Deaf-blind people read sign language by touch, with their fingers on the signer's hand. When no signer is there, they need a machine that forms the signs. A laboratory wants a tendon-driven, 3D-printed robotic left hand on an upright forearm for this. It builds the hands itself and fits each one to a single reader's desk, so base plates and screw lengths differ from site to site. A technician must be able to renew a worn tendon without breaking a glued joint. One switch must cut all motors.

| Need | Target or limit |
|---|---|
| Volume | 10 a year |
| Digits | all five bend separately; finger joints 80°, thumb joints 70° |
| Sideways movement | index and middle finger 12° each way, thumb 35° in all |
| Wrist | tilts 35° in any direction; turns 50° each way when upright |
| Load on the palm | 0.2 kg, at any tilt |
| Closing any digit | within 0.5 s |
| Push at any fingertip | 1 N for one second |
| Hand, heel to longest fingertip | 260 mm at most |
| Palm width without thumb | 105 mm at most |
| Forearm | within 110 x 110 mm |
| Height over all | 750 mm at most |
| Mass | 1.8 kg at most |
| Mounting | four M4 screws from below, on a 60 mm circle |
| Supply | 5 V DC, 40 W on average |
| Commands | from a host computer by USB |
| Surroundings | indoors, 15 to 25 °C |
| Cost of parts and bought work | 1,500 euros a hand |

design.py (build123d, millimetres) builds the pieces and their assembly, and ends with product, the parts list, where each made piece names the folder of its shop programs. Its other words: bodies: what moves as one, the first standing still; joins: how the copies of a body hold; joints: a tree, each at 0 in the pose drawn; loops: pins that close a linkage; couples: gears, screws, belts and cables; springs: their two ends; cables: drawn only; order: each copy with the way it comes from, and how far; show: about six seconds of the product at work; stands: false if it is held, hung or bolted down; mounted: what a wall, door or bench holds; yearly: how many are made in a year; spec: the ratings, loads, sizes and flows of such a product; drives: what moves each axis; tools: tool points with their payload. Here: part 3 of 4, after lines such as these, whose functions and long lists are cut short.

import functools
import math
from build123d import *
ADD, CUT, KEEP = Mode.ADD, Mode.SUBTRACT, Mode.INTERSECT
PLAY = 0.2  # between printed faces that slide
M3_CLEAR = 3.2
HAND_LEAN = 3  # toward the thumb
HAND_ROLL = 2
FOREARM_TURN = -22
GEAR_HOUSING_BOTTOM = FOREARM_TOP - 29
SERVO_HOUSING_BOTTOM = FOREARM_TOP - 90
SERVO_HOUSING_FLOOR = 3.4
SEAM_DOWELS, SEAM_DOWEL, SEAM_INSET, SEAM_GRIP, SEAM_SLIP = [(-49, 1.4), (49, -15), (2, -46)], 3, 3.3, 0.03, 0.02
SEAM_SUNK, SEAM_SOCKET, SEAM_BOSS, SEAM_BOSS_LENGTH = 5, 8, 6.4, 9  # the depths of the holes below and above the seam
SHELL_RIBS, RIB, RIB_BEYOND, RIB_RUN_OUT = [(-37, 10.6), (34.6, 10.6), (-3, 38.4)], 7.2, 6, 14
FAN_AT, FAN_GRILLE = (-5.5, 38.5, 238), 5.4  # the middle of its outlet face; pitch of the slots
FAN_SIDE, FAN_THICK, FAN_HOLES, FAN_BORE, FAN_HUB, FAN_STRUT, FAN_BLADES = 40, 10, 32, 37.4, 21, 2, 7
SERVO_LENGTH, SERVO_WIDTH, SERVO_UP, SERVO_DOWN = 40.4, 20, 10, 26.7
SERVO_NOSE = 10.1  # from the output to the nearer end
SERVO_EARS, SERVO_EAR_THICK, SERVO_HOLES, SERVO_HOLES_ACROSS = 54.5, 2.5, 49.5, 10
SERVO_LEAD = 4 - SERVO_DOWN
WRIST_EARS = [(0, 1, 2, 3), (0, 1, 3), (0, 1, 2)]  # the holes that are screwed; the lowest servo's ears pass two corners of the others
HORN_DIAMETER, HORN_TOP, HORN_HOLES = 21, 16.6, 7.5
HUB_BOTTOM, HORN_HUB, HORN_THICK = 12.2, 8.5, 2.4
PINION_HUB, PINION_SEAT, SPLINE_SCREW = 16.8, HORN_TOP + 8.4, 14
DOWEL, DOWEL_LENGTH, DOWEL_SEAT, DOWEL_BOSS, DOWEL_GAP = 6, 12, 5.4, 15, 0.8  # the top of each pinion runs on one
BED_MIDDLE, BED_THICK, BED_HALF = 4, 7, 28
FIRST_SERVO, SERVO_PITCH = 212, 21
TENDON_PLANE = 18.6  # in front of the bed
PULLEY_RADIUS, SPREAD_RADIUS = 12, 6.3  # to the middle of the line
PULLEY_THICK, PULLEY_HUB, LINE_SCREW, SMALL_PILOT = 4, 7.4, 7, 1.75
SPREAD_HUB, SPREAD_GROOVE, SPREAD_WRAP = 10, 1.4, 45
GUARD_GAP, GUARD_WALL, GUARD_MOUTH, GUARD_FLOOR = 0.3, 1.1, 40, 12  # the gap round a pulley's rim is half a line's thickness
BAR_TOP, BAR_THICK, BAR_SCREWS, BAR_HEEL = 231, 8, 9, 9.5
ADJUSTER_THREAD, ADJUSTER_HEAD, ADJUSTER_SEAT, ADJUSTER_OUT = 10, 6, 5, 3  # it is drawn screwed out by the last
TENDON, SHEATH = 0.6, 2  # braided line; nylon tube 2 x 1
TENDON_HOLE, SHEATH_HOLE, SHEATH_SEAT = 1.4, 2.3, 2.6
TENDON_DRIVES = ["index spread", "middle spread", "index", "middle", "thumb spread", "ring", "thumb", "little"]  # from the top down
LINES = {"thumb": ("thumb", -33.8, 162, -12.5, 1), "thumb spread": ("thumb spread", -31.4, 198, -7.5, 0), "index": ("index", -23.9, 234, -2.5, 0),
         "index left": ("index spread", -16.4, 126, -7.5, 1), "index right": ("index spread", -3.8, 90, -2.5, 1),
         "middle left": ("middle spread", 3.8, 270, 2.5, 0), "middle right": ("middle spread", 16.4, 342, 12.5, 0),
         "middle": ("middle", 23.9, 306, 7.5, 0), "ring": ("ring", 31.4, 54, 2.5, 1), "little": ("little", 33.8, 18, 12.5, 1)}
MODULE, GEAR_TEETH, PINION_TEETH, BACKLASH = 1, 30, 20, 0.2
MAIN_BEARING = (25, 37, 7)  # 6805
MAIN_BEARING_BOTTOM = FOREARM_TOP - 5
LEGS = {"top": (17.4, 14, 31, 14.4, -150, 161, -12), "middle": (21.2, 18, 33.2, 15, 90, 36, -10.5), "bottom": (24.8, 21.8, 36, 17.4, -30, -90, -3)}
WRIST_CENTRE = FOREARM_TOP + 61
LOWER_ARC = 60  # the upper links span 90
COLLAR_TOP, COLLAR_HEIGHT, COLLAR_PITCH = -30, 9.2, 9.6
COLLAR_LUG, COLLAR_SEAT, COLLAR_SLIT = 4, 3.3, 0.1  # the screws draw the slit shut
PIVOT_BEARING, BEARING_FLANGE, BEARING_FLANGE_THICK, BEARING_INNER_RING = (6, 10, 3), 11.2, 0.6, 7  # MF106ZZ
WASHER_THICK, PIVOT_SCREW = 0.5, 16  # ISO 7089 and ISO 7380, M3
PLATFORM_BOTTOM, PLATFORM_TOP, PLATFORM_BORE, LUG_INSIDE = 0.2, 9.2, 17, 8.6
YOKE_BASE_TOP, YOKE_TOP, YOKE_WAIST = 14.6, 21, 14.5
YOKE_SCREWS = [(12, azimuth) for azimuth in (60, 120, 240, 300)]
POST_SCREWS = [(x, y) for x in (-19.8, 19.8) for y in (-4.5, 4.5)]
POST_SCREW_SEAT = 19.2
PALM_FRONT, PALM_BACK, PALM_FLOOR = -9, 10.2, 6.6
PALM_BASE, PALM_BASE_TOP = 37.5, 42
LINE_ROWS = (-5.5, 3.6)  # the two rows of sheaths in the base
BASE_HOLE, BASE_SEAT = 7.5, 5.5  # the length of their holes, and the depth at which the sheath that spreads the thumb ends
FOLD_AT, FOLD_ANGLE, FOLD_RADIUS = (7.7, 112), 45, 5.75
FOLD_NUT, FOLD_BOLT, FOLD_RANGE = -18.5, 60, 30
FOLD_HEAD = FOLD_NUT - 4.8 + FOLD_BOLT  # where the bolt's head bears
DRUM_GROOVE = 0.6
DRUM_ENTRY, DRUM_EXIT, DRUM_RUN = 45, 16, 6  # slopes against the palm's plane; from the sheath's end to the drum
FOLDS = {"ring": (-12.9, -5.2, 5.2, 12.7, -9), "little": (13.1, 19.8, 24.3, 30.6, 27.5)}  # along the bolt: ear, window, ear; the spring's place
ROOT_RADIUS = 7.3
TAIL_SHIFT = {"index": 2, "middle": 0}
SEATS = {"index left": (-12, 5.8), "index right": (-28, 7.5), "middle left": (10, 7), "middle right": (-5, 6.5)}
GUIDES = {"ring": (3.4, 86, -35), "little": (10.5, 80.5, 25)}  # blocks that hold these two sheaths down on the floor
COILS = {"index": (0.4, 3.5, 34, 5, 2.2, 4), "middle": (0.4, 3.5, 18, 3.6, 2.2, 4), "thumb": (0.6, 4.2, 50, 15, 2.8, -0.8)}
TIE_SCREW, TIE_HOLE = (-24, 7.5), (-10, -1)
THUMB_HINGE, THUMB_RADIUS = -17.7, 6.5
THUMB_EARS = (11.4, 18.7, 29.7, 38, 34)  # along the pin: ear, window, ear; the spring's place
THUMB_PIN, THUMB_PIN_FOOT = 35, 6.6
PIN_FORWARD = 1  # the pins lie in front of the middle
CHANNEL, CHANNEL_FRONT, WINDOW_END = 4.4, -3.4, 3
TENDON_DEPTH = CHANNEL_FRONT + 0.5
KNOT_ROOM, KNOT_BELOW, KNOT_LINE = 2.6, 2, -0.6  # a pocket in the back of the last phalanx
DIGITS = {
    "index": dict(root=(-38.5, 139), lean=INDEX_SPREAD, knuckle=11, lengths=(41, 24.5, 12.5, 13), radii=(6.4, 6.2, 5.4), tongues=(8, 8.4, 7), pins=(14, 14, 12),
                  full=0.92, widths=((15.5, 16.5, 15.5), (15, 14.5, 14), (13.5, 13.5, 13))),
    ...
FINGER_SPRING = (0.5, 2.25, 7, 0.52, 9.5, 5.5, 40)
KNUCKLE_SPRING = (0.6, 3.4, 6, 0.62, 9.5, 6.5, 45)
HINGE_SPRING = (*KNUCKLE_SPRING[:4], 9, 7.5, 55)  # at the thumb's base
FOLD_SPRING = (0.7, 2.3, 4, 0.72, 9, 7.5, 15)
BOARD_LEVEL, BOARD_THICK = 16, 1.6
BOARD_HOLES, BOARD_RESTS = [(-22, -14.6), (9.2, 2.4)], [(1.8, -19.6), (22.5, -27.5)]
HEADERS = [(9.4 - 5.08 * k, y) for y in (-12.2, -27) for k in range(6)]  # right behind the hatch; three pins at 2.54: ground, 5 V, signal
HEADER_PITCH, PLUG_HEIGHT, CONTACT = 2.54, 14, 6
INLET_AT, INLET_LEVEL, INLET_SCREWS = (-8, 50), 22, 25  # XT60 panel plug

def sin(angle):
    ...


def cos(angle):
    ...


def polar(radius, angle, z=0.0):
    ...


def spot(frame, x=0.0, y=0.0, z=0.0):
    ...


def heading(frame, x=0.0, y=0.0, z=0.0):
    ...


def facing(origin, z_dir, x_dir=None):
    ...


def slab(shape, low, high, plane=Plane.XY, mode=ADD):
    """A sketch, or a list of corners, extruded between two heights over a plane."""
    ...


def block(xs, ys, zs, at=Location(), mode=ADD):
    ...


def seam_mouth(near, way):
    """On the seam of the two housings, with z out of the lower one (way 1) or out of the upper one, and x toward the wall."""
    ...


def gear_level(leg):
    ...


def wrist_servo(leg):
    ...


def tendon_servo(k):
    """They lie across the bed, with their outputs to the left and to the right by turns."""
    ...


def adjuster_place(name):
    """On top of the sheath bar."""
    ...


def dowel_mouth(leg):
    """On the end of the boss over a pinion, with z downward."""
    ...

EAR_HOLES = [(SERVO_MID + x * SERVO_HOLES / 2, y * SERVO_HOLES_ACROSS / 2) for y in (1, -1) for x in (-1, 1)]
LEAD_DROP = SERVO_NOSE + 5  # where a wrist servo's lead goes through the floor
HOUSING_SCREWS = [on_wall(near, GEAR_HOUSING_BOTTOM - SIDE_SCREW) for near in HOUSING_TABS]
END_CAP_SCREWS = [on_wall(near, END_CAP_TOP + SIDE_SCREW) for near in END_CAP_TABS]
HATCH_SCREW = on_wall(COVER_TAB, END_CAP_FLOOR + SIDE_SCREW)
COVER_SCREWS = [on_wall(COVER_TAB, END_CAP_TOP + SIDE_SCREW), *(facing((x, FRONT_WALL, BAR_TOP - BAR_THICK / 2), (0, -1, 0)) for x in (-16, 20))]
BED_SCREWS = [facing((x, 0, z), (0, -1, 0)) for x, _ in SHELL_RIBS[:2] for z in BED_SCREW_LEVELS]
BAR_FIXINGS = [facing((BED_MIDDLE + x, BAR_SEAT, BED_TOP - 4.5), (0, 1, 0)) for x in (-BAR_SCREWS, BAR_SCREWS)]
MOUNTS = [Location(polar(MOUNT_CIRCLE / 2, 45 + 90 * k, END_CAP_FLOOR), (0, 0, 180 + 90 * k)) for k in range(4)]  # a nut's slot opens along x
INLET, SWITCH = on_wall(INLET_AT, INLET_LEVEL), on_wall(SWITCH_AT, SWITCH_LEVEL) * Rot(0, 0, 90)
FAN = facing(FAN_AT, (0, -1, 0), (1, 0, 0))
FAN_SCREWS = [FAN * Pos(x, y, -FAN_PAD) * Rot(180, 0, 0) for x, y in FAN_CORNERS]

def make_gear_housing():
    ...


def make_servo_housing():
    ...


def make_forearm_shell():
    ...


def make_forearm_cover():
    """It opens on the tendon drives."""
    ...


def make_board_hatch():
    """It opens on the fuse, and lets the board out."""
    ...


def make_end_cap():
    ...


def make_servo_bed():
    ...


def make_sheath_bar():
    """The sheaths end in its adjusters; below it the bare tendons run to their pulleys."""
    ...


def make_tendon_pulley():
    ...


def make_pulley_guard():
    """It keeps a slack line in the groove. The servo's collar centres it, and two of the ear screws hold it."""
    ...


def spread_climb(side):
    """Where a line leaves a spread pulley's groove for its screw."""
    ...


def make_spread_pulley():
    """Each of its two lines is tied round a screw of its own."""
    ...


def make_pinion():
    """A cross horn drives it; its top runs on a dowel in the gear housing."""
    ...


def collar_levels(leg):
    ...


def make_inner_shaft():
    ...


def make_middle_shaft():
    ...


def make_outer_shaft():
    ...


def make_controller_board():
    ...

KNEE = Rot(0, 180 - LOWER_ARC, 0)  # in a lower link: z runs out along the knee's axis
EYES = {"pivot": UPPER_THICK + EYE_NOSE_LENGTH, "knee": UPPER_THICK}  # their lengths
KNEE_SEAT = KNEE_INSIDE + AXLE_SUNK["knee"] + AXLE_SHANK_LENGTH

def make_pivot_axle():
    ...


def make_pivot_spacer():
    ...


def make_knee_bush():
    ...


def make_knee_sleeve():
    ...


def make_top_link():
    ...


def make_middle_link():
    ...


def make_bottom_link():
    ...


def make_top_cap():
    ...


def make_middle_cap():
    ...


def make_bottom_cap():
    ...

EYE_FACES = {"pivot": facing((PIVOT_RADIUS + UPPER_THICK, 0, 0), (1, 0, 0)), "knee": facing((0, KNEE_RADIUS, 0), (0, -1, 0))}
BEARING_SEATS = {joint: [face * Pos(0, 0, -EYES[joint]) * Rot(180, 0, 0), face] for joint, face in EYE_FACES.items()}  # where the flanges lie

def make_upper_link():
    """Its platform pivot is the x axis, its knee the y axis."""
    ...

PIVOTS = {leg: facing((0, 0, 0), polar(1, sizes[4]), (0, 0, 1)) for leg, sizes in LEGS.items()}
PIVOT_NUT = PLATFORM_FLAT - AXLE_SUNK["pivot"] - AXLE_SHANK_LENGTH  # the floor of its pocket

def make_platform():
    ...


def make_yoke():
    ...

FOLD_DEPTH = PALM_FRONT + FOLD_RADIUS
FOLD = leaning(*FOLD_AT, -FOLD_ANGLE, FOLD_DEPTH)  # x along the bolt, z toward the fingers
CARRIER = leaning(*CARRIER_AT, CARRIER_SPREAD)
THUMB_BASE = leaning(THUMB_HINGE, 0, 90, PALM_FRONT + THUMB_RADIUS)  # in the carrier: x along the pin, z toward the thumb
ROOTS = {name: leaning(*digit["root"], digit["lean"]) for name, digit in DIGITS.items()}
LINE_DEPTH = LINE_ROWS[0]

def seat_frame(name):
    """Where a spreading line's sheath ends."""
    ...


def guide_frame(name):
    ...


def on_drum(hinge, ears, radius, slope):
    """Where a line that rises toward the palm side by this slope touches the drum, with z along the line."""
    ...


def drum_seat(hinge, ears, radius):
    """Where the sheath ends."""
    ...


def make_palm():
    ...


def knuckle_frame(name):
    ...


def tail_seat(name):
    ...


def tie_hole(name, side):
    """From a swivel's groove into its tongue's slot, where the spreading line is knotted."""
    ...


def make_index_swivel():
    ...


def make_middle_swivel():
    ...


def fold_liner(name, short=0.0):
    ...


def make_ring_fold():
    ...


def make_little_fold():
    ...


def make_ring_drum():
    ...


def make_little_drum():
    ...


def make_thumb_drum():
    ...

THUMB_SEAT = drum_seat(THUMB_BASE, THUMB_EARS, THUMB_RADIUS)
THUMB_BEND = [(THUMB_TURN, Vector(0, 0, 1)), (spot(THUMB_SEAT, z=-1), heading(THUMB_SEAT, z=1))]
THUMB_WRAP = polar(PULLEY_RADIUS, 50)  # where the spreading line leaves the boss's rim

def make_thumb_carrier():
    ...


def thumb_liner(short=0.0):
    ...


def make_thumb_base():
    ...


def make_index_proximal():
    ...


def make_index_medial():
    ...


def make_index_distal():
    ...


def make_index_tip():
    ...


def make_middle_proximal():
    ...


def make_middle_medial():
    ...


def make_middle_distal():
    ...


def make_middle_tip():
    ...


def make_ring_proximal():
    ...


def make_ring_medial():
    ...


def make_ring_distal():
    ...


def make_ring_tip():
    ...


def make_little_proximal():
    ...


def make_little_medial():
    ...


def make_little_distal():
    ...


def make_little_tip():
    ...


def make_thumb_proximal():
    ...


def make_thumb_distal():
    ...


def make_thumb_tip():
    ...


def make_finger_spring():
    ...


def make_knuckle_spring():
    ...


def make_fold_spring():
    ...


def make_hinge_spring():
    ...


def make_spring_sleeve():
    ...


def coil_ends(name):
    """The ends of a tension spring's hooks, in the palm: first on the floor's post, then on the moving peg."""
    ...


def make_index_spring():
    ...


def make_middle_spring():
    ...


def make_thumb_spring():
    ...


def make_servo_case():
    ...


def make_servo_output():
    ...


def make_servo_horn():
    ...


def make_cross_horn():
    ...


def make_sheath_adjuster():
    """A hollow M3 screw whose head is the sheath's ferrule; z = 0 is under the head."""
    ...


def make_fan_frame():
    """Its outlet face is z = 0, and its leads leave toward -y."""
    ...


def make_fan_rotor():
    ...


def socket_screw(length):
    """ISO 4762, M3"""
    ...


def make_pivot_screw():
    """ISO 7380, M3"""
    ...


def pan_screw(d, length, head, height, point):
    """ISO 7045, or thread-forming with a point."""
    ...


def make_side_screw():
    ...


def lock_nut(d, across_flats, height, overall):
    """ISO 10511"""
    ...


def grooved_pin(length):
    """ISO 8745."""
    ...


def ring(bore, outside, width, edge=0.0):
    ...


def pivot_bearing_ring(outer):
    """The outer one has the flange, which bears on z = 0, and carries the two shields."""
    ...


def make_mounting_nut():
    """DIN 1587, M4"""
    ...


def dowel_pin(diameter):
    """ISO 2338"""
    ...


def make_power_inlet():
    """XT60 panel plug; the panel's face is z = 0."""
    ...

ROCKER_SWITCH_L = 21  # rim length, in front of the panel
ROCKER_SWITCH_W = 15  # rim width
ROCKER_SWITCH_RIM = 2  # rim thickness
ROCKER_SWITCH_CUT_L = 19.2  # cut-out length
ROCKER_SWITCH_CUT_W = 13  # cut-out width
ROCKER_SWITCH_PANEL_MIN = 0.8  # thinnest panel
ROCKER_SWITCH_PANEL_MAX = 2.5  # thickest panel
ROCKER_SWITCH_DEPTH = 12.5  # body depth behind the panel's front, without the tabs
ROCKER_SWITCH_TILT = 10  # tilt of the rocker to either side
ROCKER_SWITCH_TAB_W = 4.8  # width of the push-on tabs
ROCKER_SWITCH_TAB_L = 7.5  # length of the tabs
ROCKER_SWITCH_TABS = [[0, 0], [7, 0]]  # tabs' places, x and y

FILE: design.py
def make_rocker_switch_housing():
    with BuildPart() as housing:
        with Locations((0, 0, ROCKER_SWITCH_RIM / 2)):
            Box(ROCKER_SWITCH_L, ROCKER_SWITCH_W, ROCKER_SWITCH_RIM)
        fillet(housing.edges().filter_by(Axis.Z), 1)
        chamfer(housing.faces().sort_by(Axis.Z)[-1].edges(), 0.5)
        with Locations((0, 0, -ROCKER_SWITCH_DEPTH / 2)):
            Box(ROCKER_SWITCH_CUT_L - 0.3, ROCKER_SWITCH_CUT_W - 0.3, ROCKER_SWITCH_DEPTH)
        with BuildSketch(Plane.XZ):  # snap wedges at both ends; their slopes take every panel thickness
            end = ROCKER_SWITCH_CUT_L / 2 - 0.2
            Polygon((end, -ROCKER_SWITCH_PANEL_MIN), (end + 0.75, -ROCKER_SWITCH_PANEL_MAX - 0.4), (end, -ROCKER_SWITCH_DEPTH * 0.65), align=None)
            mirror(about=Plane.YZ)
        extrude(amount=ROCKER_SWITCH_CUT_W * 0.22, both=True)
        with Locations((0, 0, -2.5 - ROCKER_SWITCH_L / 10)):  # well for the rocker
            Box(ROCKER_SWITCH_CUT_L - 2.3, ROCKER_SWITCH_CUT_W - 1.7, ROCKER_SWITCH_L, align=(Align.CENTER, Align.CENTER, Align.MIN), mode=Mode.SUBTRACT)
        with Locations(Location((0, 0, ROCKER_SWITCH_RIM / 2), (90, 0, 0))):
            Cylinder(0.65, ROCKER_SWITCH_CUT_W - 0.8, mode=Mode.SUBTRACT)  # the rocker's pivots snap in here
        with Locations(*[(x, y, -ROCKER_SWITCH_DEPTH - ROCKER_SWITCH_TAB_L / 2) for x, y in ROCKER_SWITCH_TABS]):
            Box(0.8, ROCKER_SWITCH_TAB_W, ROCKER_SWITCH_TAB_L)
        with Locations(*[Location((x, y, -ROCKER_SWITCH_DEPTH - ROCKER_SWITCH_TAB_L * 0.6), (0, 90, 0)) for x, y in ROCKER_SWITCH_TABS]):
            Cylinder(ROCKER_SWITCH_TAB_W / 7, 2, mode=Mode.SUBTRACT)
    return housing.part

def make_rocker_switch_rocker():
    r, slope = ROCKER_SWITCH_CUT_L / 2 - 1.3, math.tan(math.radians(ROCKER_SWITCH_TILT))
    top = ROCKER_SWITCH_RIM / 2 + 0.3  # height of the V's bottom above the pivot
    with BuildPart() as level:
        with BuildSketch(Plane.XZ):
            Circle(r)
            Polygon((0, top), (r, top + r * slope), (r, -2), (-r, -2), (-r, top + r * slope), align=None, mode=Mode.INTERSECT)
        extrude(amount=ROCKER_SWITCH_CUT_W / 2 - 1, both=True)
        with Locations(Location((0, 0, 0), (90, 0, 0))):
            Cylinder(0.6, ROCKER_SWITCH_CUT_W - 0.9)
        with BuildSketch(Plane(Location((0.55 * r, 0, top + 0.55 * r * slope), (0, -ROCKER_SWITCH_TILT, 0)))):
            Rectangle(r * 0.4, 0.6)  # I: on
        extrude(amount=-0.2, mode=Mode.SUBTRACT)
        with BuildSketch(Plane(Location((-0.55 * r, 0, top + 0.55 * r * slope), (0, ROCKER_SWITCH_TILT, 0)))):
            Circle(r * 0.2)  # O: off
            Circle(r * 0.2 - 0.5, mode=Mode.SUBTRACT)
        extrude(amount=-0.2, mode=Mode.SUBTRACT)
    with BuildPart() as rocker:
        with Locations(Location((0, 0, ROCKER_SWITCH_RIM / 2), (0, -ROCKER_SWITCH_TILT, 0))):
            add(level.part)
    return rocker.part


def make_servo_header():
    with BuildPart() as header:
        block((-HEADER_PITCH / 2, HEADER_PITCH / 2), (-1.5 * HEADER_PITCH, 1.5 * HEADER_PITCH), (0, HEADER_PITCH))
        with Locations(*[(0, k * HEADER_PITCH, 2.75) for k in (-1, 0, 1)]):
            Box(0.64, 0.64, 11.5)
    return header.part


def make_servo_plug():
    """Its bevels mark one long face. 5 V is the middle pole, so a plug that is turned round does no harm."""
    with BuildPart() as plug:
        slab([(-1.3, -3.9), (0.6, -3.9), (1.3, -3.2), (1.3, 3.2), (0.6, 3.9), (-1.3, 3.9)], 0, PLUG_HEIGHT)
        for y in (-HEADER_PITCH, 0, HEADER_PITCH):
            block((-0.31, 0.31), (y - 0.31, y + 0.31), (0, CONTACT), mode=CUT)
            block((-0.8, 0.8), (y - 0.8, y + 0.8), (CONTACT, PLUG_HEIGHT), mode=CUT)
    return plug.part


# Where the pieces stand

FOREARM = Rot(0, 0, FOREARM_TURN)
WRIST = Pos(0, 0, WRIST_CENTRE)
HAND = WRIST * Rot(0, 0, HAND_ROLL) * Rot(0, -HAND_LEAN, 0)
UP, DOWN, TURNED = Vector(0, 0, 1), Vector(0, 0, -1), Rot(180, 0, 0)


def input_angle(leg):
    """The azimuth at which a leg's knee is square to its platform pivot."""
    pivot = heading(HAND * PIVOTS[leg], z=1)
    return math.degrees(math.atan2(pivot.Y, pivot.X) + math.acos(pivot.Z / math.hypot(pivot.X, pivot.Y) * cos(LOWER_ARC) / sin(LOWER_ARC)))


def pinion_place(leg):
    servo = FOREARM * wrist_servo(leg)
    toward = math.degrees(math.atan2(servo.position.Y, servo.position.X))
    return Location(servo.position, (0, 0, toward + 180 + 180 / PINION_TEETH - GEAR_TEETH / PINION_TEETH * (input_angle(leg) - toward)))


def digit_frames(name):
    """One at each pin, and the last at the seam of the tip."""
    frames = [HAND * ROOTS[name] * knuckle_frame(name)]
    for length in DIGITS[name]["lengths"][:-1]:
        frames.append(frames[-1] * Pos(0, 0, length))
    return frames


def coil_place(name):
    start, end = coil_ends(name)
    return HAND * facing(start, end - start, Vector(0, 1, 0).cross(end - start))


def along_x(frame, x):
    """A frame at x on the given frame's x axis, with its z along that axis."""
    return frame * Pos(x, 0, 0) * Rot(0, 90, 0)


LOWER = {leg: WRIST * Rot(0, 0, input_angle(leg)) for leg in LEGS}
UPPER = {leg: facing(WRIST.position, heading(HAND * PIVOTS[leg], z=1).cross(heading(LOWER[leg] * KNEE, z=1)), heading(HAND * PIVOTS[leg], z=1)) for leg in LEGS}
SHAFTS = {leg: Location((0, 0, gear_level(leg)), (0, 0, input_angle(leg))) for leg in LEGS}
PIVOT_JOINTS = [(leg, joint) for leg in LEGS for joint in EYES]
PIVOT_BEARINGS = [UPPER[leg] * seat for leg, joint in PIVOT_JOINTS for seat in BEARING_SEATS[joint]]
PIVOT_SPACERS = [UPPER[leg] * BEARING_SEATS["pivot"][0] * TURNED * Pos(0, 0, PIVOT_BEARING[2] - BEARING_FLANGE_THICK) for leg in LEGS]
KNEE_SLEEVES = [UPPER[leg] * BEARING_SEATS["knee"][0] * TURNED * Pos(0, 0, PLAY - BEARING_FLANGE_THICK) for leg in LEGS]
PIVOT_AXLES = [HAND * pivot * Pos(0, 0, PIVOT_NUT) for pivot in PIVOTS.values()]
KNEE_BUSHES = [LOWER[leg] * KNEE * Pos(0, 0, KNEE_SEAT) * TURNED for leg in LEGS]
PIVOT_WASHERS = [UPPER[leg] * EYE_FACES[joint] * Pos(0, 0, BEARING_FLANGE_THICK) for leg, joint in PIVOT_JOINTS]
PIVOT_SCREWS = [place for n, leg in enumerate(LEGS) for place in (PIVOT_WASHERS[2 * n] * Pos(0, 0, WASHER_THICK), LOWER[leg] * KNEE * Pos(0, 0, KNEE_SEAT))]
PIVOT_NUTS = [place for n, leg in enumerate(LEGS) for place in (HAND * PIVOTS[leg] * Pos(0, 0, PIVOT_NUT) * TURNED, PIVOT_WASHERS[2 * n + 1] * Pos(0, 0, WASHER_THICK))]
COLLAR_SCREWS, COLLAR_NUTS = ([LOWER[leg] * facing((x, y * LEGS[leg][3], sum(collar_levels(leg)) / 2), (x, 0, 0), (0, 0, 1)) for leg in LEGS for y in (-1, 1)] for x in (COLLAR_SEAT, -COLLAR_LUG))
SERVO_JOBS = [f"{leg} collar" for leg in LEGS] + TENDON_DRIVES
HEADER_JOBS = ["middle spread", "middle", "top collar", "index spread", "index", "fan", "middle collar", "ring", "little", "thumb spread", "thumb", "bottom collar"]
SERVOS = [FOREARM * wrist_servo(leg) for leg in LEGS] + [FOREARM * tendon_servo(k) for k in range(len(TENDON_DRIVES))]
PINIONS = [pinion_place(leg) for leg in LEGS]
PULLEYS = [servo * Rot(0, 0, 180 * (k % 2)) for k, servo in enumerate(SERVOS[3:])]  # y points down, to where the lines are anchored
SPREAD_PULLEYS, TENDON_PULLEYS, GUARDS = PULLEYS[:2], PULLEYS[2:], SERVOS[5:]
HORNS = [place * Rot(0, 0, 90) for place in SPREAD_PULLEYS] + TENDON_PULLEYS
LINE_SCREWS = [(k, PULLEYS[k] * Pos(x, 0, HORN_TOP + SPREAD_HUB)) for k in (0, 1) for x in (-LINE_SCREW, LINE_SCREW)]
LINE_SCREWS += [(k, place * Pos(0, LINE_SCREW, HORN_TOP + PULLEY_HUB)) for k, place in enumerate(TENDON_PULLEYS, 2)]
EAR_WASHERS = [(n, SERVOS[n - 1] * Pos(*EAR_HOLES[k], SERVO_EAR_THICK)) for n, screwed in enumerate(WRIST_EARS, 1) for k in screwed]
EAR_SCREWS = [(n, place * Pos(0, 0, WASHER_THICK)) for n, place in EAR_WASHERS]
EAR_SCREWS += [(n, servo * Pos(x, y, SERVO_EAR_THICK)) for n, servo in enumerate(SERVOS[3:], 4) for x, y in EAR_HOLES[::1 if n <= 5 else 2]]
ADJUSTERS = {name: FOREARM * Pos(adjuster_place(name) + (0, 0, ADJUSTER_OUT)) for name in LINES}
HEADER_PLACES = [FOREARM * Pos(x, y, BOARD_LEVEL + BOARD_THICK) for x, y in HEADERS]
FRAMES = {name: digit_frames(name) for name in DIGITS}
HINGES = [(name, k) for name, digit in DIGITS.items() for k in range(len(digit["radii"]))]
PIN_LENGTHS = sorted({length for digit in DIGITS.values() for length in digit["pins"]})
PINS = {length: [(name, k) for name, k in HINGES if DIGITS[name]["pins"][k] == length] for length in PIN_LENGTHS}
FINGER_SPRINGS = {(name, k): FRAMES[name][k] for name, k in HINGES if k}
KNUCKLE_SPRINGS = {name: FRAMES[name][0] * Rot(0, 180, 0) for name in DIGITS}
THUMB_CARRIER = HAND * CARRIER
DRUM_HINGES = {"ring": (HAND * FOLD, FOLDS["ring"]), "little": (HAND * FOLD, FOLDS["little"]), "thumb": (THUMB_CARRIER * THUMB_BASE, THUMB_EARS)}
DRUMS = {name: along_x(hinge, sum(ears[1:3]) / 2) for name, (hinge, ears) in DRUM_HINGES.items()}
HINGE_SPRINGS = {name: hinge * Pos(ears[4], 0, 0) for name, (hinge, ears) in DRUM_HINGES.items()}
SPIGOT_ENDS = [frame * facing((0, PALM_BACK + PLAY, 0), (0, 1, 0)) for frame in (HAND * ROOTS["index"], HAND * ROOTS["middle"], THUMB_CARRIER)]


def pin_place(name, k):
    """A pin goes in plain end first, against this frame's z."""
    return along_x(FRAMES[name][k] * Rot(0, 0, 180 * (name == "index")), -DIGITS[name]["pins"][k] / 2)


if __name__ == "__main__":
    servo_case, servo_output, servo_horn, side_screw = make_servo_case(), make_servo_output(), make_servo_horn(), make_side_screw()
    pinion, tendon_pulley, spread_pulley, upper_link = make_pinion(), make_tendon_pulley(), make_spread_pulley(), make_upper_link()
    finger_spring, knuckle_spring, fold_spring = make_finger_spring(), make_knuckle_spring(), make_fold_spring()
    header, plug = make_servo_header(), make_servo_plug()
    short_screw, long_screw = (pan_screw(2.9, length, 5.5, 2.4, True) for length in (9.5, 13))
    line_screw, pulley_screw = (pan_screw(2.2, length, 4.2, 1.8, True) for length in (6.5, 9.5))
    horn_screw, spline_screw = (pan_screw(3, length, 5.6, 2.4, False) for length in (5, SPLINE_SCREW))
    guard, guard_screw, fan_screw = make_pulley_guard(), pan_screw(2.9, 19, 5.5, 2.4, True), pan_screw(4.2, 13, 8, 3.4, True)
    cross_horn, dowel, seam_dowel, adjuster, sleeve = make_cross_horn(), dowel_pin(DOWEL), dowel_pin(SEAM_DOWEL), make_sheath_adjuster(), make_spring_sleeve()
    pivot_axle, pivot_spacer, knee_bush, knee_sleeve, pivot_screw = make_pivot_axle(), make_pivot_spacer(), make_knee_bush(), make_knee_sleeve(), make_pivot_screw()
    wrist_screw, wrist_nut = socket_screw(12), lock_nut(3, 5.5, 2.4, 4)
    inner_ring, outer_ring, mounting_nut = pivot_bearing_ring(False), pivot_bearing_ring(True), make_mounting_nut()
    washer, small_washer = ring(M3_CLEAR, 9, 0.8), ring(M3_CLEAR, 7, WASHER_THICK)
    pins = {length: grooved_pin(length) for length in (*PIN_LENGTHS, THUMB_PIN)}
    assembly = Compound(children=[
        FOREARM * make_end_cap(),  # End cap-1
        *[FOREARM * place * mounting_nut for place in MOUNTS],  # Mounting nut
        FOREARM * Pos(0, 0, BOARD_LEVEL) * make_controller_board(),  # Controller board-1
        *[FOREARM * Pos(x, y, BOARD_LEVEL + BOARD_THICK) * short_screw for x, y in BOARD_HOLES],  # Board screw
        *[place * header for place in HEADER_PLACES],  # Servo header
        *[place * Pos(0, 0, HEADER_PITCH) * plug for place in HEADER_PLACES],  # Servo plug
        FOREARM * INLET * make_power_inlet(),  # Power inlet-1
        *[FOREARM * INLET * Pos(0, side * INLET_SCREWS / 2, 2) * short_screw for side in (-1, 1)],  # Inlet screw
        FOREARM * SWITCH * make_rocker_switch_housing(),  # Switch housing-1
        FOREARM * SWITCH * make_rocker_switch_rocker(),  # Switch rocker-1
        FOREARM * make_forearm_shell(),  # Forearm shell-1
        FOREARM * FAN * make_fan_frame(),  # Fan frame-1
        FOREARM * FAN * make_fan_rotor(),  # Fan rotor-1
        *[FOREARM * place * fan_screw for place in FAN_SCREWS],  # Fan screw
        FOREARM * make_forearm_cover(),  # Forearm cover-1
        FOREARM * make_board_hatch(),  # Board hatch-1
        FOREARM * make_servo_bed(),  # Servo bed-1
        FOREARM * make_sheath_bar(),  # Sheath bar-1
        *[place * adjuster for place in ADJUSTERS.values()],  # Sheath adjuster
        FOREARM * make_servo_housing(),  # Servo housing-1
        *[FOREARM * seam_mouth(near, 1) * Pos(0, 0, -SEAM_SUNK) * seam_dowel for near in SEAM_DOWELS],  # Seam dowel
        FOREARM * make_gear_housing(),  # Gear housing-1
        *[FOREARM * dowel_mouth(leg) * Pos(0, 0, -DOWEL_SEAT) * dowel for leg in LEGS],  # Pinion dowel
        *[FOREARM * place * side_screw for place in (*END_CAP_SCREWS, *COVER_SCREWS, *HOUSING_SCREWS, HATCH_SCREW)],  # Side screw
        *[FOREARM * place * long_screw for place in (*BED_SCREWS, *BAR_FIXINGS)],  # Bed screw
        *[FOREARM * Pos(x, y, SERVO_HOUSING_BOTTOM + SERVO_HOUSING_FLOOR) * long_screw for x, y in SHELL_RIBS],  # Housing screw
        *[place * servo_case for place in SERVOS],  # Servo case
        *[place * servo_output for place in (*PINIONS, *HORNS)],  # Servo output
        *[place * small_washer for _, place in EAR_WASHERS],  # Ear washer
        *[place * short_screw for _, place in EAR_SCREWS],  # Ear screw
        *[place * guard for place in GUARDS],  # Pulley guard
        *[place * Pos(x, y, GUARD_FLOOR) * guard_screw for place in GUARDS for x, y in EAR_HOLES[1::2]],  # Guard screw
        *[place * Pos(0, 0, PINION_SEAT) * spline_screw for place in PINIONS],  # Spline screw
        *[place * Pos(0, 0, HORN_TOP) * horn_screw for place in HORNS],  # Horn screw
        *[place * servo_horn for place in HORNS],  # Servo horn
        *[place * tendon_pulley for place in TENDON_PULLEYS],  # Tendon pulley
        *[place * Pos(x, 0, HORN_TOP - HORN_THICK) * TURNED * pulley_screw for place in HORNS for x in (-HORN_HOLES, HORN_HOLES)],  # Pulley screw
        *[place * line_screw for _, place in LINE_SCREWS],  # Line screw
        *[place * spread_pulley for place in SPREAD_PULLEYS],  # Spread pulley
        *[place * cross_horn for place in PINIONS],  # Cross horn
        *[place * pinion for place in PINIONS],  # Pinion
        SHAFTS["top"] * make_inner_shaft(),  # Inner shaft-1
        SHAFTS["middle"] * make_middle_shaft(),  # Middle shaft-1
        SHAFTS["bottom"] * make_outer_shaft(),  # Outer shaft-1
        Pos(0, 0, MAIN_BEARING_BOTTOM) * ring(MAIN_BEARING[0], 28.8, MAIN_BEARING[2]),  # Main bearing inner ring-1
        Pos(0, 0, MAIN_BEARING_BOTTOM) * ring(29.3, *MAIN_BEARING[1:], 0.3),  # Main bearing outer ring-1
        LOWER["top"] * make_top_link(),  # Top link-1
        LOWER["middle"] * make_middle_link(),  # Middle link-1
        LOWER["bottom"] * make_bottom_link(),  # Bottom link-1
        LOWER["top"] * make_top_cap(),  # Top cap-1
        LOWER["middle"] * make_middle_cap(),  # Middle cap-1
        LOWER["bottom"] * make_bottom_cap(),  # Bottom cap-1
        *[place * wrist_screw for place in COLLAR_SCREWS],  # Collar screw
        *[place * wrist_nut for place in COLLAR_NUTS],  # Collar nut
        *[place * upper_link for place in UPPER.values()],  # Upper link
        *[place * inner_ring for place in PIVOT_BEARINGS],  # Pivot bearing inner ring
        *[place * outer_ring for place in PIVOT_BEARINGS],  # Pivot bearing outer ring
        *[place * pivot_axle for place in PIVOT_AXLES],  # Pivot axle
        *[place * pivot_spacer for place in PIVOT_SPACERS],  # Pivot spacer
        *[place * knee_bush for place in KNEE_BUSHES],  # Knee bush
        *[place * knee_sleeve for place in KNEE_SLEEVES],  # Knee sleeve
        *[place * small_washer for place in PIVOT_WASHERS],  # Pivot washer
        *[place * pivot_screw for place in PIVOT_SCREWS],  # Pivot screw
        *[place * wrist_nut for place in PIVOT_NUTS],  # Pivot nut
        HAND * make_platform(),  # Platform-1
        HAND * make_yoke(),  # Yoke-1
        *[HAND * Pos(polar(*place, YOKE_BASE_TOP)) * long_screw for place in YOKE_SCREWS],  # Yoke screw
        *[HAND * facing((x, y, POST_SCREW_SEAT), DOWN) * long_screw for x, y in POST_SCREWS],  # Post screw
        HAND * make_palm(),  # Palm-1
        HAND * ROOTS["index"] * make_index_swivel(),  # Index swivel-1
        HAND * ROOTS["middle"] * make_middle_swivel(),  # Middle swivel-1
        *[place * washer for place in SPIGOT_ENDS[:2]],  # Swivel washer
        *[place * Pos(0, 0, 0.8) * short_screw for place in SPIGOT_ENDS[:2]],  # Swivel screw
        HAND * make_ring_fold(),  # Ring fold-1
        HAND * make_little_fold(),  # Little fold-1
        HAND * along_x(FOLD, FOLD_HEAD) * socket_screw(FOLD_BOLT),  # Fold bolt-1
        HAND * along_x(FOLD, FOLD_NUT) * TURNED * wrist_nut,  # Fold nut-1
        THUMB_CARRIER * make_thumb_carrier(),  # Thumb carrier-1
        SPIGOT_ENDS[2] * ring(4.3, 12, 1),  # Carrier washer-1
        SPIGOT_ENDS[2] * Pos(0, 0, 1) * pan_screw(4.2, 19, 8, 3.4, True),  # Carrier screw-1
        THUMB_CARRIER * facing((TIE_SCREW[0], PALM_FRONT, TIE_SCREW[1]), (0, -1, 0)) * short_screw,  # Tie screw-1
        THUMB_CARRIER * make_thumb_base(),  # Thumb base-1
        THUMB_CARRIER * along_x(THUMB_BASE, THUMB_PIN_FOOT) * pins[THUMB_PIN],  # Thumb pin-1
        DRUMS["ring"] * make_ring_drum(),  # Ring drum-1
        DRUMS["little"] * make_little_drum(),  # Little drum-1
        DRUMS["thumb"] * make_thumb_drum(),  # Thumb drum-1
        *[HINGE_SPRINGS[name] * fold_spring for name in FOLDS],  # Fold spring
        HINGE_SPRINGS["thumb"] * make_hinge_spring(),  # Hinge spring-1
        coil_place("index") * make_index_spring(),  # Index spring-1
        coil_place("middle") * make_middle_spring(),  # Middle spring-1
        coil_place("thumb") * make_thumb_spring(),  # Thumb spring-1
        FRAMES["index"][0] * make_index_proximal(),  # Index proximal-1
        FRAMES["index"][1] * make_index_medial(),  # Index medial-1
        FRAMES["index"][2] * make_index_distal(),  # Index distal-1
        FRAMES["index"][3] * make_index_tip(),  # Index tip-1
        FRAMES["middle"][0] * make_middle_proximal(),  # Middle proximal-1
        FRAMES["middle"][1] * make_middle_medial(),  # Middle medial-1
        FRAMES["middle"][2] * make_middle_distal(),  # Middle distal-1
        FRAMES["middle"][3] * make_middle_tip(),  # Middle tip-1
        FRAMES["ring"][0] * make_ring_proximal(),  # Ring proximal-1
        FRAMES["ring"][1] * make_ring_medial(),  # Ring medial-1
        FRAMES["ring"][2] * make_ring_distal(),  # Ring distal-1
        FRAMES["ring"][3] * make_ring_tip(),  # Ring tip-1
        FRAMES["little"][0] * make_little_proximal(),  # Little proximal-1
        FRAMES["little"][1] * make_little_medial(),  # Little medial-1
        FRAMES["little"][2] * make_little_distal(),  # Little distal-1
        FRAMES["little"][3] * make_little_tip(),  # Little tip-1
        FRAMES["thumb"][0] * make_thumb_proximal(),  # Thumb proximal-1
        FRAMES["thumb"][1] * make_thumb_distal(),  # Thumb distal-1
        FRAMES["thumb"][2] * make_thumb_tip(),  # Thumb tip-1
        *[place * knuckle_spring for place in KNUCKLE_SPRINGS.values()],  # Knuckle spring
        *[along_x(place, 0) * sleeve for place in (*KNUCKLE_SPRINGS.values(), HINGE_SPRINGS["thumb"])],  # Spring sleeve
        *[place * finger_spring for place in FINGER_SPRINGS.values()],  # Finger spring
        *[pin_place(*joint) * pins[12] for joint in PINS[12]],  # Pin 12
        *[pin_place(*joint) * pins[14] for joint in PINS[14]],  # Pin 14
        *[pin_place(*joint) * pins[16] for joint in PINS[16]],  # Pin 16
        *[pin_place(*joint) * pins[18] for joint in PINS[18]],  # Pin 18
    ])


# The product

def copies(piece, *numbers):
    return [f"{piece}-{n}" for n in numbers]


def bones(name):
    return [f"{name.capitalize()} {part}" for part in (("proximal", "distal") if name == "thumb" else ("proximal", "medial", "distal"))]


def pin_of(name, k):
    length = DIGITS[name]["pins"][k]
    return f"Pin {length}-{PINS[length].index((name, k)) + 1}"


def spring_of(name, k):
    return f"Finger spring-{list(FINGER_SPRINGS).index((name, k)) + 1}" if k else f"Knuckle spring-{list(DIGITS).index(name) + 1}"


def sleeve_of(name, k):
    return [] if k else [f"Spring sleeve-{list(DIGITS).index(name) + 1}"]


def numbered(piece, places, owner):
    """The copies of a piece that belong to one servo."""
    return [f"{piece}-{n}" for n, (whose, _) in enumerate(places, 1) if whose == owner]


def servo_of(job):
    return SERVO_JOBS.index(job) + 1


def wheel_of(job):
    n = servo_of(job)
    return f"Pinion-{n}" if n <= 3 else f"Spread pulley-{n - 3}" if n <= 5 else f"Tendon pulley-{n - 5}"


def made(names, material, finish, **more):
    return {name: {"folder": name.lower().replace(" ", "_"), "material": material, "finish": finish, **more} for name in names}


def bought(names, what, **more):
    return {name: {"bought": what, **more} for name in names}


def hinge(name, on, moves, frame, axis, limits=None, **more):
    return {"name": name, "type": "hinge", "on": on, "moves": moves, "at": frame.position, "axis": heading(frame, *axis), **({"range": limits} if limits else {}), **more}


def put(names, way, travel=30):
    return {"put": [names] if isinstance(names, str) else names, "from": way, "travel": travel}


def drive_in(names, places, travel=20):
    """Screws and nuts, each along its own axis."""
    return [put(name, heading(place, z=1), travel) for name, place in zip(names, places)]


IVORY = "#e6dfcf plastic"
SERVO = "hobby servo standard 55 g, metal gears, 1 N m"
PIVOT_UNIT = "flanged ball bearing MF106ZZ, 6 x 10 x 3, static rating 218 N"
FAN_UNIT = "axial fan 40 x 40 x 10, 5 V, 11 m3/h"
SWITCH_UNIT = "rectangular rocker switch 21 x 15, cut-out 19.2 x 13, 1-pole, 10 A"
SHAFT_OF = {"top": "Inner shaft-1", "middle": "Middle shaft-1", "bottom": "Outer shaft-1"}
ROOT_OF = {"index": "index swivel", "middle": "middle swivel", "ring": "ring fold", "little": "little fold", "thumb": "thumb base"}
JOINT_NAMES = {name: [f"{name} {joint}" for joint in ("knuckle", "middle joint", "end joint")[::2 if name == "thumb" else 1]] for name in DIGITS}
CHAINS = {name: [ROOT_OF[name], *(bone.lower() for bone in bones(name))] for name in DIGITS}
BEND_OF = {name: "thumb bend" if name == "thumb" else JOINT_NAMES[name][0] for name in DIGITS}
BEND_RANGE = {name: 80 if name == "thumb" else 90 for name in DIGITS}
SPREAD_RANGE = 15
# Turned together, the collars roll the hand by 60. A tilt of 40, in any direction, takes 32 on a collar and 0.4 N m with the payload,
# under which links and shafts yield by 2 degrees, 4 at most. At 46 to 48 an upper link comes to rest on the top collar, short of the singular poses.
INPUT_RANGE = 60
FOLD_LEAD = 15
GEAR_RATIO = GEAR_TEETH / PINION_TEETH
SERVO_STALL, SERVO_STEADY, SERVO_SPEED = 0.9, 0.3, 300  # N m and degrees a second at 5 V
MESH_EFFICIENCY, SHEATH_EFFICIENCY = 0.95, 0.6
LINER_EFFICIENCY, SWIVEL_EFFICIENCY = 0.8, 0.7  # what a drum with its lined bend, and the pivot of a swivel, pass on
KNUCKLE_ARM = -LINE_DEPTH - PIN_FORWARD  # of the tendon
BACK, FRONT, ALONG = heading(HAND, y=1), heading(HAND, y=-1), heading(HAND, z=1)
OPENING = heading(FOREARM, y=-1)

bodies = {"forearm": [], "fan": ["Fan rotor-1"]}
joins = [[f"Mounting nut-{n}", "End cap-1", "glue"] for n in range(1, 5)]
joins += [[f"{dowel} dowel-{n}", f"{housing} housing-1", "press"] for dowel, housing in (("Pinion", "Gear"), ("Seam", "Servo")) for n in (1, 2, 3)]
joins += [["Switch housing-1", "End cap-1", "snap"], ["Main bearing outer ring-1", "Gear housing-1", "press"], ["Thumb pin-1", "Thumb carrier-1", "press"]]
joints, loops, couples, drives, springs = [hinge("fan", "forearm", "fan", FOREARM * FAN, (0, 0, 1))], [], [], [], []

for n, (job, place) in enumerate(zip(SERVO_JOBS, SERVOS), 1):
    horn = [f"Servo horn-{n - 3}", f"Horn screw-{n - 3}", *numbered("Line screw", LINE_SCREWS, n - 4), *copies("Pulley screw", 2 * n - 7, 2 * n - 6)]
    bodies[f"{job} servo"] = [f"Servo output-{n}", wheel_of(job), *(horn if n > 3 else [f"Cross horn-{n}", f"Spline screw-{n}"])]
    joints.append(hinge(f"{job} servo", "forearm", f"{job} servo", place, (0, 0, 1)))  # it has 180 degrees of travel
for n in range(1, len(HEADERS) + 1):
    joins.append([f"Servo header-{n}", "Controller board-1", "solder"])
    joins.append([f"Servo plug-{n}", f"Servo header-{n}", "press"])  # its sprung contacts grip the pins, and it pulls off by hand


def drive(joint, job, gearing, speed_up=None):
    n = servo_of(job)
    gain = gearing * (SHEATH_EFFICIENCY if job in TENDON_DRIVES else MESH_EFFICIENCY)
    gain *= LINER_EFFICIENCY if job in DRUM_HINGES else SWIVEL_EFFICIENCY if job in TENDON_DRIVES[:2] else 1
    drives.append({"joint": joint, "by": [f"Servo case-{n}", f"Servo output-{n}"], "rated": round(SERVO_STEADY * gain, 2), "peak": round(SERVO_STALL * gain, 2), "speed": round(SERVO_SPEED / (speed_up or gearing))})


def clamped(n):
    """What the screw of a pivot clamps."""
    return [*copies("Pivot bearing inner ring", 2 * n - 1, 2 * n), *(f"Pivot {piece}-{n}" for piece in ("washer", "screw", "nut"))]


bodies["hand"] = ["Platform-1", "Yoke-1", "Palm-1", "Fold bolt-1", "Fold nut-1", *copies("Yoke screw", 1, 2, 3, 4), *copies("Post screw", 1, 2, 3, 4),
                  "Index spring-1", "Middle spring-1", "Thumb spring-1"]
for n, leg in enumerate(LEGS, 1):
    lower, upper, pivot, knee, link = f"{leg} link", f"{leg} upper link", 2 * n - 1, 2 * n, f"{leg.capitalize()} link-1"
    bodies[lower] = [SHAFT_OF[leg], link, f"{leg.capitalize()} cap-1", *copies("Collar screw", pivot, knee), *copies("Collar nut", pivot, knee),
                     f"Knee bush-{n}", f"Knee sleeve-{n}", *clamped(knee)]
    bodies[upper] = [f"Upper link-{n}", *copies("Pivot bearing outer ring", *range(4 * n - 3, 4 * n + 1))]
    bodies["hand"] += [f"Pivot axle-{n}", f"Pivot spacer-{n}", *clamped(pivot)]
    joins += [[f"Knee bush-{n}", link, "glue"], [f"Pivot axle-{n}", "Platform-1", "glue"]]
    joins += [[outer, f"Upper link-{n}", "press"] for outer in bodies[upper][1:]]
    at = {joint: UPPER[leg] * face * Pos(0, 0, -EYES[joint] / 2) for joint, face in EYE_FACES.items()}
    joints += [hinge(f"{leg} collar", "forearm", lower, SHAFTS[leg], (0, 0, 1), [-INPUT_RANGE, INPUT_RANGE]), hinge(f"{leg} knee", lower, upper, at["knee"], (0, 0, 1))]
    if leg == "middle":
        joints.append(hinge("platform", upper, "hand", at["pivot"], (0, 0, 1)))
    else:
        loops.append({"between": [upper, "hand"], "at": at["pivot"].position, "axis": heading(UPPER[leg], x=1)})
    couples.append({"follows": f"{leg} collar servo", "drive": f"{leg} collar", "ratio": -GEAR_RATIO, "between": [f"Pinion-{n}", SHAFT_OF[leg]]})
    drive(f"{leg} collar", f"{leg} collar", GEAR_RATIO)
bodies["bottom link"].append("Main bearing inner ring-1")
joins.append(["Main bearing inner ring-1", "Outer shaft-1", "press"])


def pull(follows, driver, ratio):
    couples.append({"follows": follows, "drive": driver, "ratio": round(ratio, 3), "cable": True})


def spans(name):
    """At each joint of a digit, the two mouths between which its tendon is free, about the pin."""
    radii = DIGITS[name]["radii"]
    return [(Vector(0, -KNUCKLE_ARM, -6), Vector(0, 0.3 - KNUCKLE_ARM, radii[0] + 1.6)), *((Vector(0, TENDON_DEPTH, -r), Vector(0, TENDON_DEPTH, WINDOW_END)) for r in radii[1:])]


def take_up(name):
    """The length of tendon that closes a digit."""
    drum = (THUMB_RADIUS - DRUM_GROOVE) * BEND_RANGE[name] if name == "thumb" else (FOLD_RADIUS - DRUM_GROOVE) * FOLD_LEAD * (name in FOLDS)
    return math.radians(drum) + sum((b - a).length - (b.rotate(Axis.X, BEND_RANGE[name]) - a).length for a, b in spans(name))


def torsion(copy, place, sizes, behind, beyond):
    _, radius, turns, pitch, first, second, _ = sizes
    springs.append({"copy": copy, "from": [behind, spot(place, -turns * pitch / 2, radius, -first)], "to": [beyond, spot(place, turns * pitch / 2, radius, second)]})


for n, name in enumerate(TAIL_SHIFT, 1):  # positive is toward the little finger
    lean, piece = DIGITS[name]["lean"], f"{name.capitalize()} swivel-1"
    bodies[ROOT_OF[name]] = [piece, f"Swivel washer-{n}", f"Swivel screw-{n}"]
    joints.append(hinge(f"{name} spread", "hand", ROOT_OF[name], HAND * ROOTS[name], (0, 1, 0), [lean - SPREAD_RANGE, lean + SPREAD_RANGE]))
    pull(f"{name} spread servo", f"{name} spread", -1)
    drive(f"{name} spread", f"{name} spread", 1)
bodies["thumb carrier"] = ["Thumb carrier-1", "Carrier washer-1", "Carrier screw-1", "Tie screw-1", "Thumb pin-1", "Spring sleeve-6"]
joints.append(hinge("thumb spread", "hand", "thumb carrier", THUMB_CARRIER, (0, 1, 0), [-25, 15]))
pull("thumb spread servo", "thumb spread", 1)
drive("thumb spread", "thumb spread", 1)

for name in COILS:
    start, end = (spot(HAND, *point) for point in coil_ends(name))
    springs.append({"copy": f"{name.capitalize()} spring-1", "from": ["hand", start], "to": ["thumb carrier" if name == "thumb" else ROOT_OF[name], end]})

for n, name in enumerate(DRUM_HINGES, 1):
    on, piece = "thumb carrier" if name == "thumb" else "hand", f"{ROOT_OF[name].capitalize()}-1"
    spring, sizes = ("Hinge spring-1", HINGE_SPRING) if name == "thumb" else (f"Fold spring-{n}", FOLD_SPRING)
    bodies[ROOT_OF[name]] = [piece, f"{name.capitalize()} drum-1", spring]  # the drum rolls freely on its pin
    joints.append(hinge("thumb bend" if name == "thumb" else ROOT_OF[name], on, ROOT_OF[name], DRUMS[name], (0, 0, 1), [0, BEND_RANGE[name] if name == "thumb" else FOLD_RANGE]))
    torsion(spring, HINGE_SPRINGS[name], sizes, on, ROOT_OF[name])
    if name in FOLDS:
        pull(ROOT_OF[name], BEND_OF[name], FOLD_LEAD / BEND_RANGE[name])

for name, chain in CHAINS.items():
    for k, bone in enumerate(bones(name)):
        bodies[chain[k + 1]] = [f"{bone}-1", spring_of(name, k), *sleeve_of(name, k)]
        joints.append(hinge(JOINT_NAMES[name][k], chain[k], chain[k + 1], FRAMES[name][k], (1, 0, 0), [0, BEND_RANGE[name]]))
        bodies[chain[max(k, 1)]].append(pin_of(name, k))
        joins.append([pin_of(name, k), f"{bones(name)[max(k - 1, 0)]}-1", "press"])
        if k:
            torsion(spring_of(name, k), FINGER_SPRINGS[name, k], FINGER_SPRING, chain[k], chain[k + 1])
        else:
            torsion(spring_of(name, k), KNUCKLE_SPRINGS[name], KNUCKLE_SPRING, chain[1], chain[0])
        if JOINT_NAMES[name][k] != BEND_OF[name]:
            pull(JOINT_NAMES[name][k], BEND_OF[name], 1)
    bodies[chain[-1]].append(f"{name.capitalize()} tip-1")
    joins.append([f"{name.capitalize()} tip-1", f"{bones(name)[-1]}-1", "glue"])
    stroke = math.degrees(take_up(name) / PULLEY_RADIUS) / BEND_RANGE[name]
    pull(f"{name} servo", BEND_OF[name], stroke * (-1 if servo_of(name) % 2 else 1))
    drive(BEND_OF[name], name, (THUMB_RADIUS - DRUM_GROOVE if name == "thumb" else KNUCKLE_ARM) / PULLEY_RADIUS, stroke)

# Sheaths, tendons and wires

def cable(d, finish, *stops):
    """Stops are (body, point, direction); one without a direction follows its neighbours."""
    through = []
    for k, (body, point, *way) in enumerate(stops):
        legs = [b[1] - a[1] for a, b in zip(stops[max(k - 1, 0):k + 1], stops[max(k, 1):k + 2])]
        through.append([body, point, (way[0] if way else sum((leg.normalized() for leg in legs), Vector())).normalized()])
    return {"d": d, "finish": finish, "through": through}


def stop(body, frame, point, way=None):
    return (body, spot(frame, *point), *([heading(frame, *way)] if way else []))


def in_forearm(point, way=None):
    return stop("forearm", FOREARM, point, way)


def in_palm(x, y, z, lean, dive=0):
    return stop("hand", HAND, (x, y, z), (sin(lean), dive, cos(lean)))


def seated(body, frame):
    return [stop(body, frame, (0, 0, z), UP) for z in (-SHEATH_SEAT, 0)]


BUNDLE, YOKE_BUNDLE = 5.5, 7  # radii of the ring of sheaths
LAYERS = (-6.8, -4.4, -1.8)  # the sheaths cross the palm in layers
# line: its layer, its x halfway up the palm, its distance from the fold's axis, and its turns (x, y, z, lean, slope toward the floor) beyond
LANES = {"index": (0, -1, 17.8, [(-31, -6.8, 120, -52)]), "middle left": (0, 4.5, 15.2, [(-19.8, -0.6, 122.5, -25, 0.9)]), "middle": (0, 9, 12.6, [(-14.4, -6.8, 121.5, 0)]),
         "index left": (1, -4.5, 17.8, [(-32, -3.3, 117.4, -62, 0.6)]), "index right": (1, 1.5, 15.2, [(-22.4, 0.3, 122, -30)]),
         "middle right": (2, 12.5, 12.6, [(-13, 0.2, 118.5, 2, 0.6)])}


def along(body, frame, way):
    """Stops from (point, direction) pairs in a frame."""
    return [stop(body, frame, point, direction) for point, direction in way]


def sheath_stops(name):
    _, _, angle, base_x, row = LINES[name]
    stops = [stop("forearm", ADJUSTERS[name], (0, 0, z), UP) for z in (ADJUSTER_HEAD - ADJUSTER_SEAT, ADJUSTER_HEAD)]
    stops += [in_forearm(polar(BUNDLE, angle, SERVO_HOUSING_BOTTOM + 2), UP)]
    stops += [stop("forearm", Location(), polar(BUNDLE, angle + FOREARM_TURN * share, z), UP) for share, z in ((0.5, GEAR_HOUSING_BOTTOM), (0, WRIST_CENTRE + COLLAR_TOP))]
    stops += [stop("hand", HAND, polar(radius, angle, z), UP) for radius, z in ((BUNDLE, PLATFORM_BOTTOM), (YOKE_BUNDLE, YOKE_BASE_TOP))]
    stops += [in_palm(base_x, LINE_ROWS[row], z, 0) for z in (PALM_BASE, PALM_BASE + BASE_SEAT if name == "thumb spread" else PALM_BASE_TOP + 2.6)]
    if name in LANES:
        layer, x, across, turns = LANES[name]
        stops.append(in_palm(x, LAYERS[layer], 74, 0))
        stops += [stop("hand", HAND * FOLD, (way, LAYERS[layer] - FOLD_DEPTH, -across), (-1, 0, 0)) for way in (0, -13)]
        stops += [in_palm(*turn) for turn in turns]
    if name in SEATS:
        stops += seated("hand", HAND * seat_frame(name))
    elif name in GUIDES:
        seat = HAND * drum_seat(FOLD, FOLDS[name], FOLD_RADIUS)
        stops += [stop("hand", HAND * guide_frame(name), (0, 0, z), UP) for z in (-2, 2)]
        stops += [in_palm(-3.6, LINE_ROWS[1] - 0.4, 98, 5)] if name == "ring" else []
        stops += [stop("hand", seat, (0, 0, z), UP) for z in (-4, 0)]
    elif name in TAIL_SHIFT:
        stops += seated(ROOT_OF[name], HAND * ROOTS[name] * tail_seat(name))
    elif name == "thumb":
        y = LINE_ROWS[1]
        stops += [stop("thumb carrier", THUMB_CARRIER, (x, y, z), (sin(lean), 0, cos(lean))) for x, z, lean in ((7.4, 0, -10), (0, 8.2, -55))]
        stops += [*along("thumb carrier", THUMB_CARRIER, THUMB_BEND), stop("thumb carrier", THUMB_CARRIER * THUMB_SEAT, (0, 0, 0), UP)]
    return stops


def liner_stops(name):
    return along("thumb base", THUMB_CARRIER, thumb_liner()) if name == "thumb" else along(ROOT_OF[name], HAND, fold_liner(name))


def wound(name):
    """From its screw round the pulley's rim to where the line leaves upward, and into its adjuster."""
    job, k = LINES[name][0], TENDON_DRIVES.index(LINES[name][0])
    pulley, body = PULLEYS[k], f"{job} servo"
    side = 1 if spot(pulley.inverse() * ADJUSTERS[name]).X > 0 else -1
    if k < 2:
        radius, angles, climb, top = SPREAD_RADIUS, (SPREAD_WRAP - 20, 0), spread_climb(side), HORN_TOP + SPREAD_HUB
        anchor = [((side * LINE_SCREW, 2.2, top + 0.4), (-side * 0.5, 1, 0)), (climb + (0, 0, top - 1.4), DOWN), (climb + (0, 0, TENDON_PLANE + 1.6), DOWN)]
    else:
        radius, angles, notch = PULLEY_RADIUS, (78, 52, 5 if job in DIGITS else 27, 0), PULLEY_RADIUS - 2
        anchor = [((0, notch - 0.6, HORN_TOP + PULLEY_HUB + 0.4), (0, 1, -1)), ((0, notch + 0.3, HORN_TOP + PULLEY_THICK + 1), (0, 0.2, -1))]
    rim = [stop(body if angle else "forearm", pulley, (side * radius * cos(angle), radius * sin(angle), TENDON_PLANE), (side * sin(angle), -cos(angle), 0)) for angle in angles]
    return [*along(body, pulley, anchor), *rim, stop("forearm", ADJUSTERS[name], (0, 0, -ADJUSTER_OUT - BAR_THICK), UP)]


def over_drum(name, on, radius):
    """Round the drum's palm side, and through the liner of the piece that folds."""
    frames = [on_drum(*DRUM_HINGES[name], radius, slope) for slope in (DRUM_ENTRY, -DRUM_EXIT)]
    return [*(stop(body, frame, (0, 0, 0), UP) for body, frame in zip((on, ROOT_OF[name]), frames)), *liner_stops(name)]


def through_digit(name):
    digit, chain, frames = DIGITS[name], CHAINS[name], FRAMES[name]
    stops = [stop(chain[k + beyond], frames[k], mouth, (0, 0.2 * beyond * (k == 0), 1)) for k, span in enumerate(spans(name)) for beyond, mouth in enumerate(span)]
    return stops + [stop(chain[-1], frames[-2], (0, KNOT_LINE, z), UP) for z in (FINGER_SPRING[5] + 0.6, digit["lengths"][-2] - KNOT_BELOW)]


def tendon_end(name):
    """Beyond the sheath."""
    if name in TAIL_SHIFT:
        return through_digit(name)
    if name in FOLDS:
        return [*over_drum(name, "hand", FOLD_RADIUS), stop(ROOT_OF[name], HAND * ROOTS[name], (0, LINE_DEPTH, 1 - ROOT_RADIUS), UP), *through_digit(name)]
    if name == "thumb":
        return [*over_drum(name, "thumb carrier", THUMB_RADIUS), *through_digit(name)]
    if name == "thumb spread":
        rim = [stop("thumb carrier", THUMB_CARRIER, (PULLEY_RADIUS * cos(angle), LINE_DEPTH, PULLEY_RADIUS * sin(angle)), (-sin(angle), 0, cos(angle))) for angle in (10, 42)]
        (x, z), face = TIE_HOLE, PALM_FRONT - TENDON / 2
        inward = Vector(x - THUMB_WRAP.X, 0, z - THUMB_WRAP.Y).normalized()
        inside = [Vector(THUMB_WRAP.X, LINE_DEPTH, THUMB_WRAP.Y) + inward * 2.4, Vector(x, LINE_DEPTH, z) - inward * 1.4]
        return [*rim, *(stop("thumb carrier", THUMB_CARRIER, point, inward) for point in inside),
                *(stop("thumb carrier", THUMB_CARRIER, point, (-0.9, 0, 0.4)) for point in ((x - 2, face, z + 0.8), (TIE_SCREW[0], face, TIE_SCREW[1] - 2.9)))]
    finger, side = name.split()
    way = 1 if side == "right" else -1
    mouth, knot = tie_hole(finger, way)
    return [stop("hand", HAND * seat_frame(name), (0, 0, SEATS[name][1] - 1), UP), *(stop(ROOT_OF[finger], HAND * ROOTS[finger], point, knot - mouth) for point in (mouth, knot))]


CORE, POWER_WIRE = 1.2, 3  # a core of a servo's flat lead; 2.5 mm2 silicone wire
CORES = {-1: "brown plastic", 0: "red plastic", 1: "orange plastic"}  # ground, 5 V, pulse
PLUG_TOP = BOARD_LEVEL + BOARD_THICK + HEADER_PITCH + PLUG_HEIGHT
WRIST_LANES = {"top collar": (-28, 21), "middle collar": (35.5, -5.4), "bottom collar": (-32, -5)}


def to_plug(job, core, lane):
    """Down its lane, forward under the servo bed, and into its plug from above."""
    x, y = HEADERS[HEADER_JOBS.index(job)]
    pole = Vector(x, y + core * HEADER_PITCH, PLUG_TOP)
    across = (Vector(pole.X, pole.Y) - lane).normalized()
    level = PLUG_TOP + (7 if y > HEADERS[-1][1] else 11)
    return [in_forearm(lane + (0, 0, level + 8), DOWN), in_forearm(lane + across * 6 + (0, 0, level + 2), across), in_forearm(Vector(pole.X, pole.Y, level) - across * 6.5, across),
            in_forearm(pole, DOWN), in_forearm(pole - (0, 0, PLUG_HEIGHT - CONTACT), DOWN)]


def servo_lead(job, core):
    servo, aside = SERVOS[servo_of(job) - 1], core * CORE
    stops = [stop("forearm", servo, (SERVO_NOSE - 1.5, aside, SERVO_LEAD), (1, 0, 0))]
    if job in WRIST_LANES:
        lane, drop = Vector(WRIST_LANES[job]) + heading(wrist_servo(job.split()[0]), y=aside), spot(servo, LEAD_DROP, aside)
        stops += [("forearm", Vector(drop.X, drop.Y, z), DOWN) for z in (servo.position.Z + SERVO_LEAD - 6.5, SERVO_HOUSING_BOTTOM - 0.5)]
        stops.append(in_forearm(lane + (0, 0, FAN_AT[2] + FAN_SIDE / 2 - 4), DOWN))
    else:
        k = TENDON_DRIVES.index(job)
        side, level = 1 if k % 2 else -1, FIRST_SERVO - k * SERVO_PITCH
        lane = Vector(BED_MIDDLE + side * (SERVO_LENGTH / 2 + 4.2) + aside, -SERVO_LEAD - 2 * (3 - k // 2))
        stops.append(in_forearm((lane.X, -SERVO_LEAD, level - 5.7), DOWN))
        if k < 6:
            stops.append(in_forearm(lane + (0, 0, level - 30), DOWN))
    return cable(CORE, CORES[core], *stops, *to_plug(job, core, lane))


def fan_lead(core):
    start = spot(FAN, (core + 0.5) * CORE, -FAN_SIDE / 2, FAN_STRUT / 2)
    lane = Vector(start.X - 10, start.Y - 6)
    return cable(CORE, CORES[core], in_forearm(start, DOWN), in_forearm(lane + (0, 0, start.Z - 25), DOWN), *to_plug("fan", core, lane))
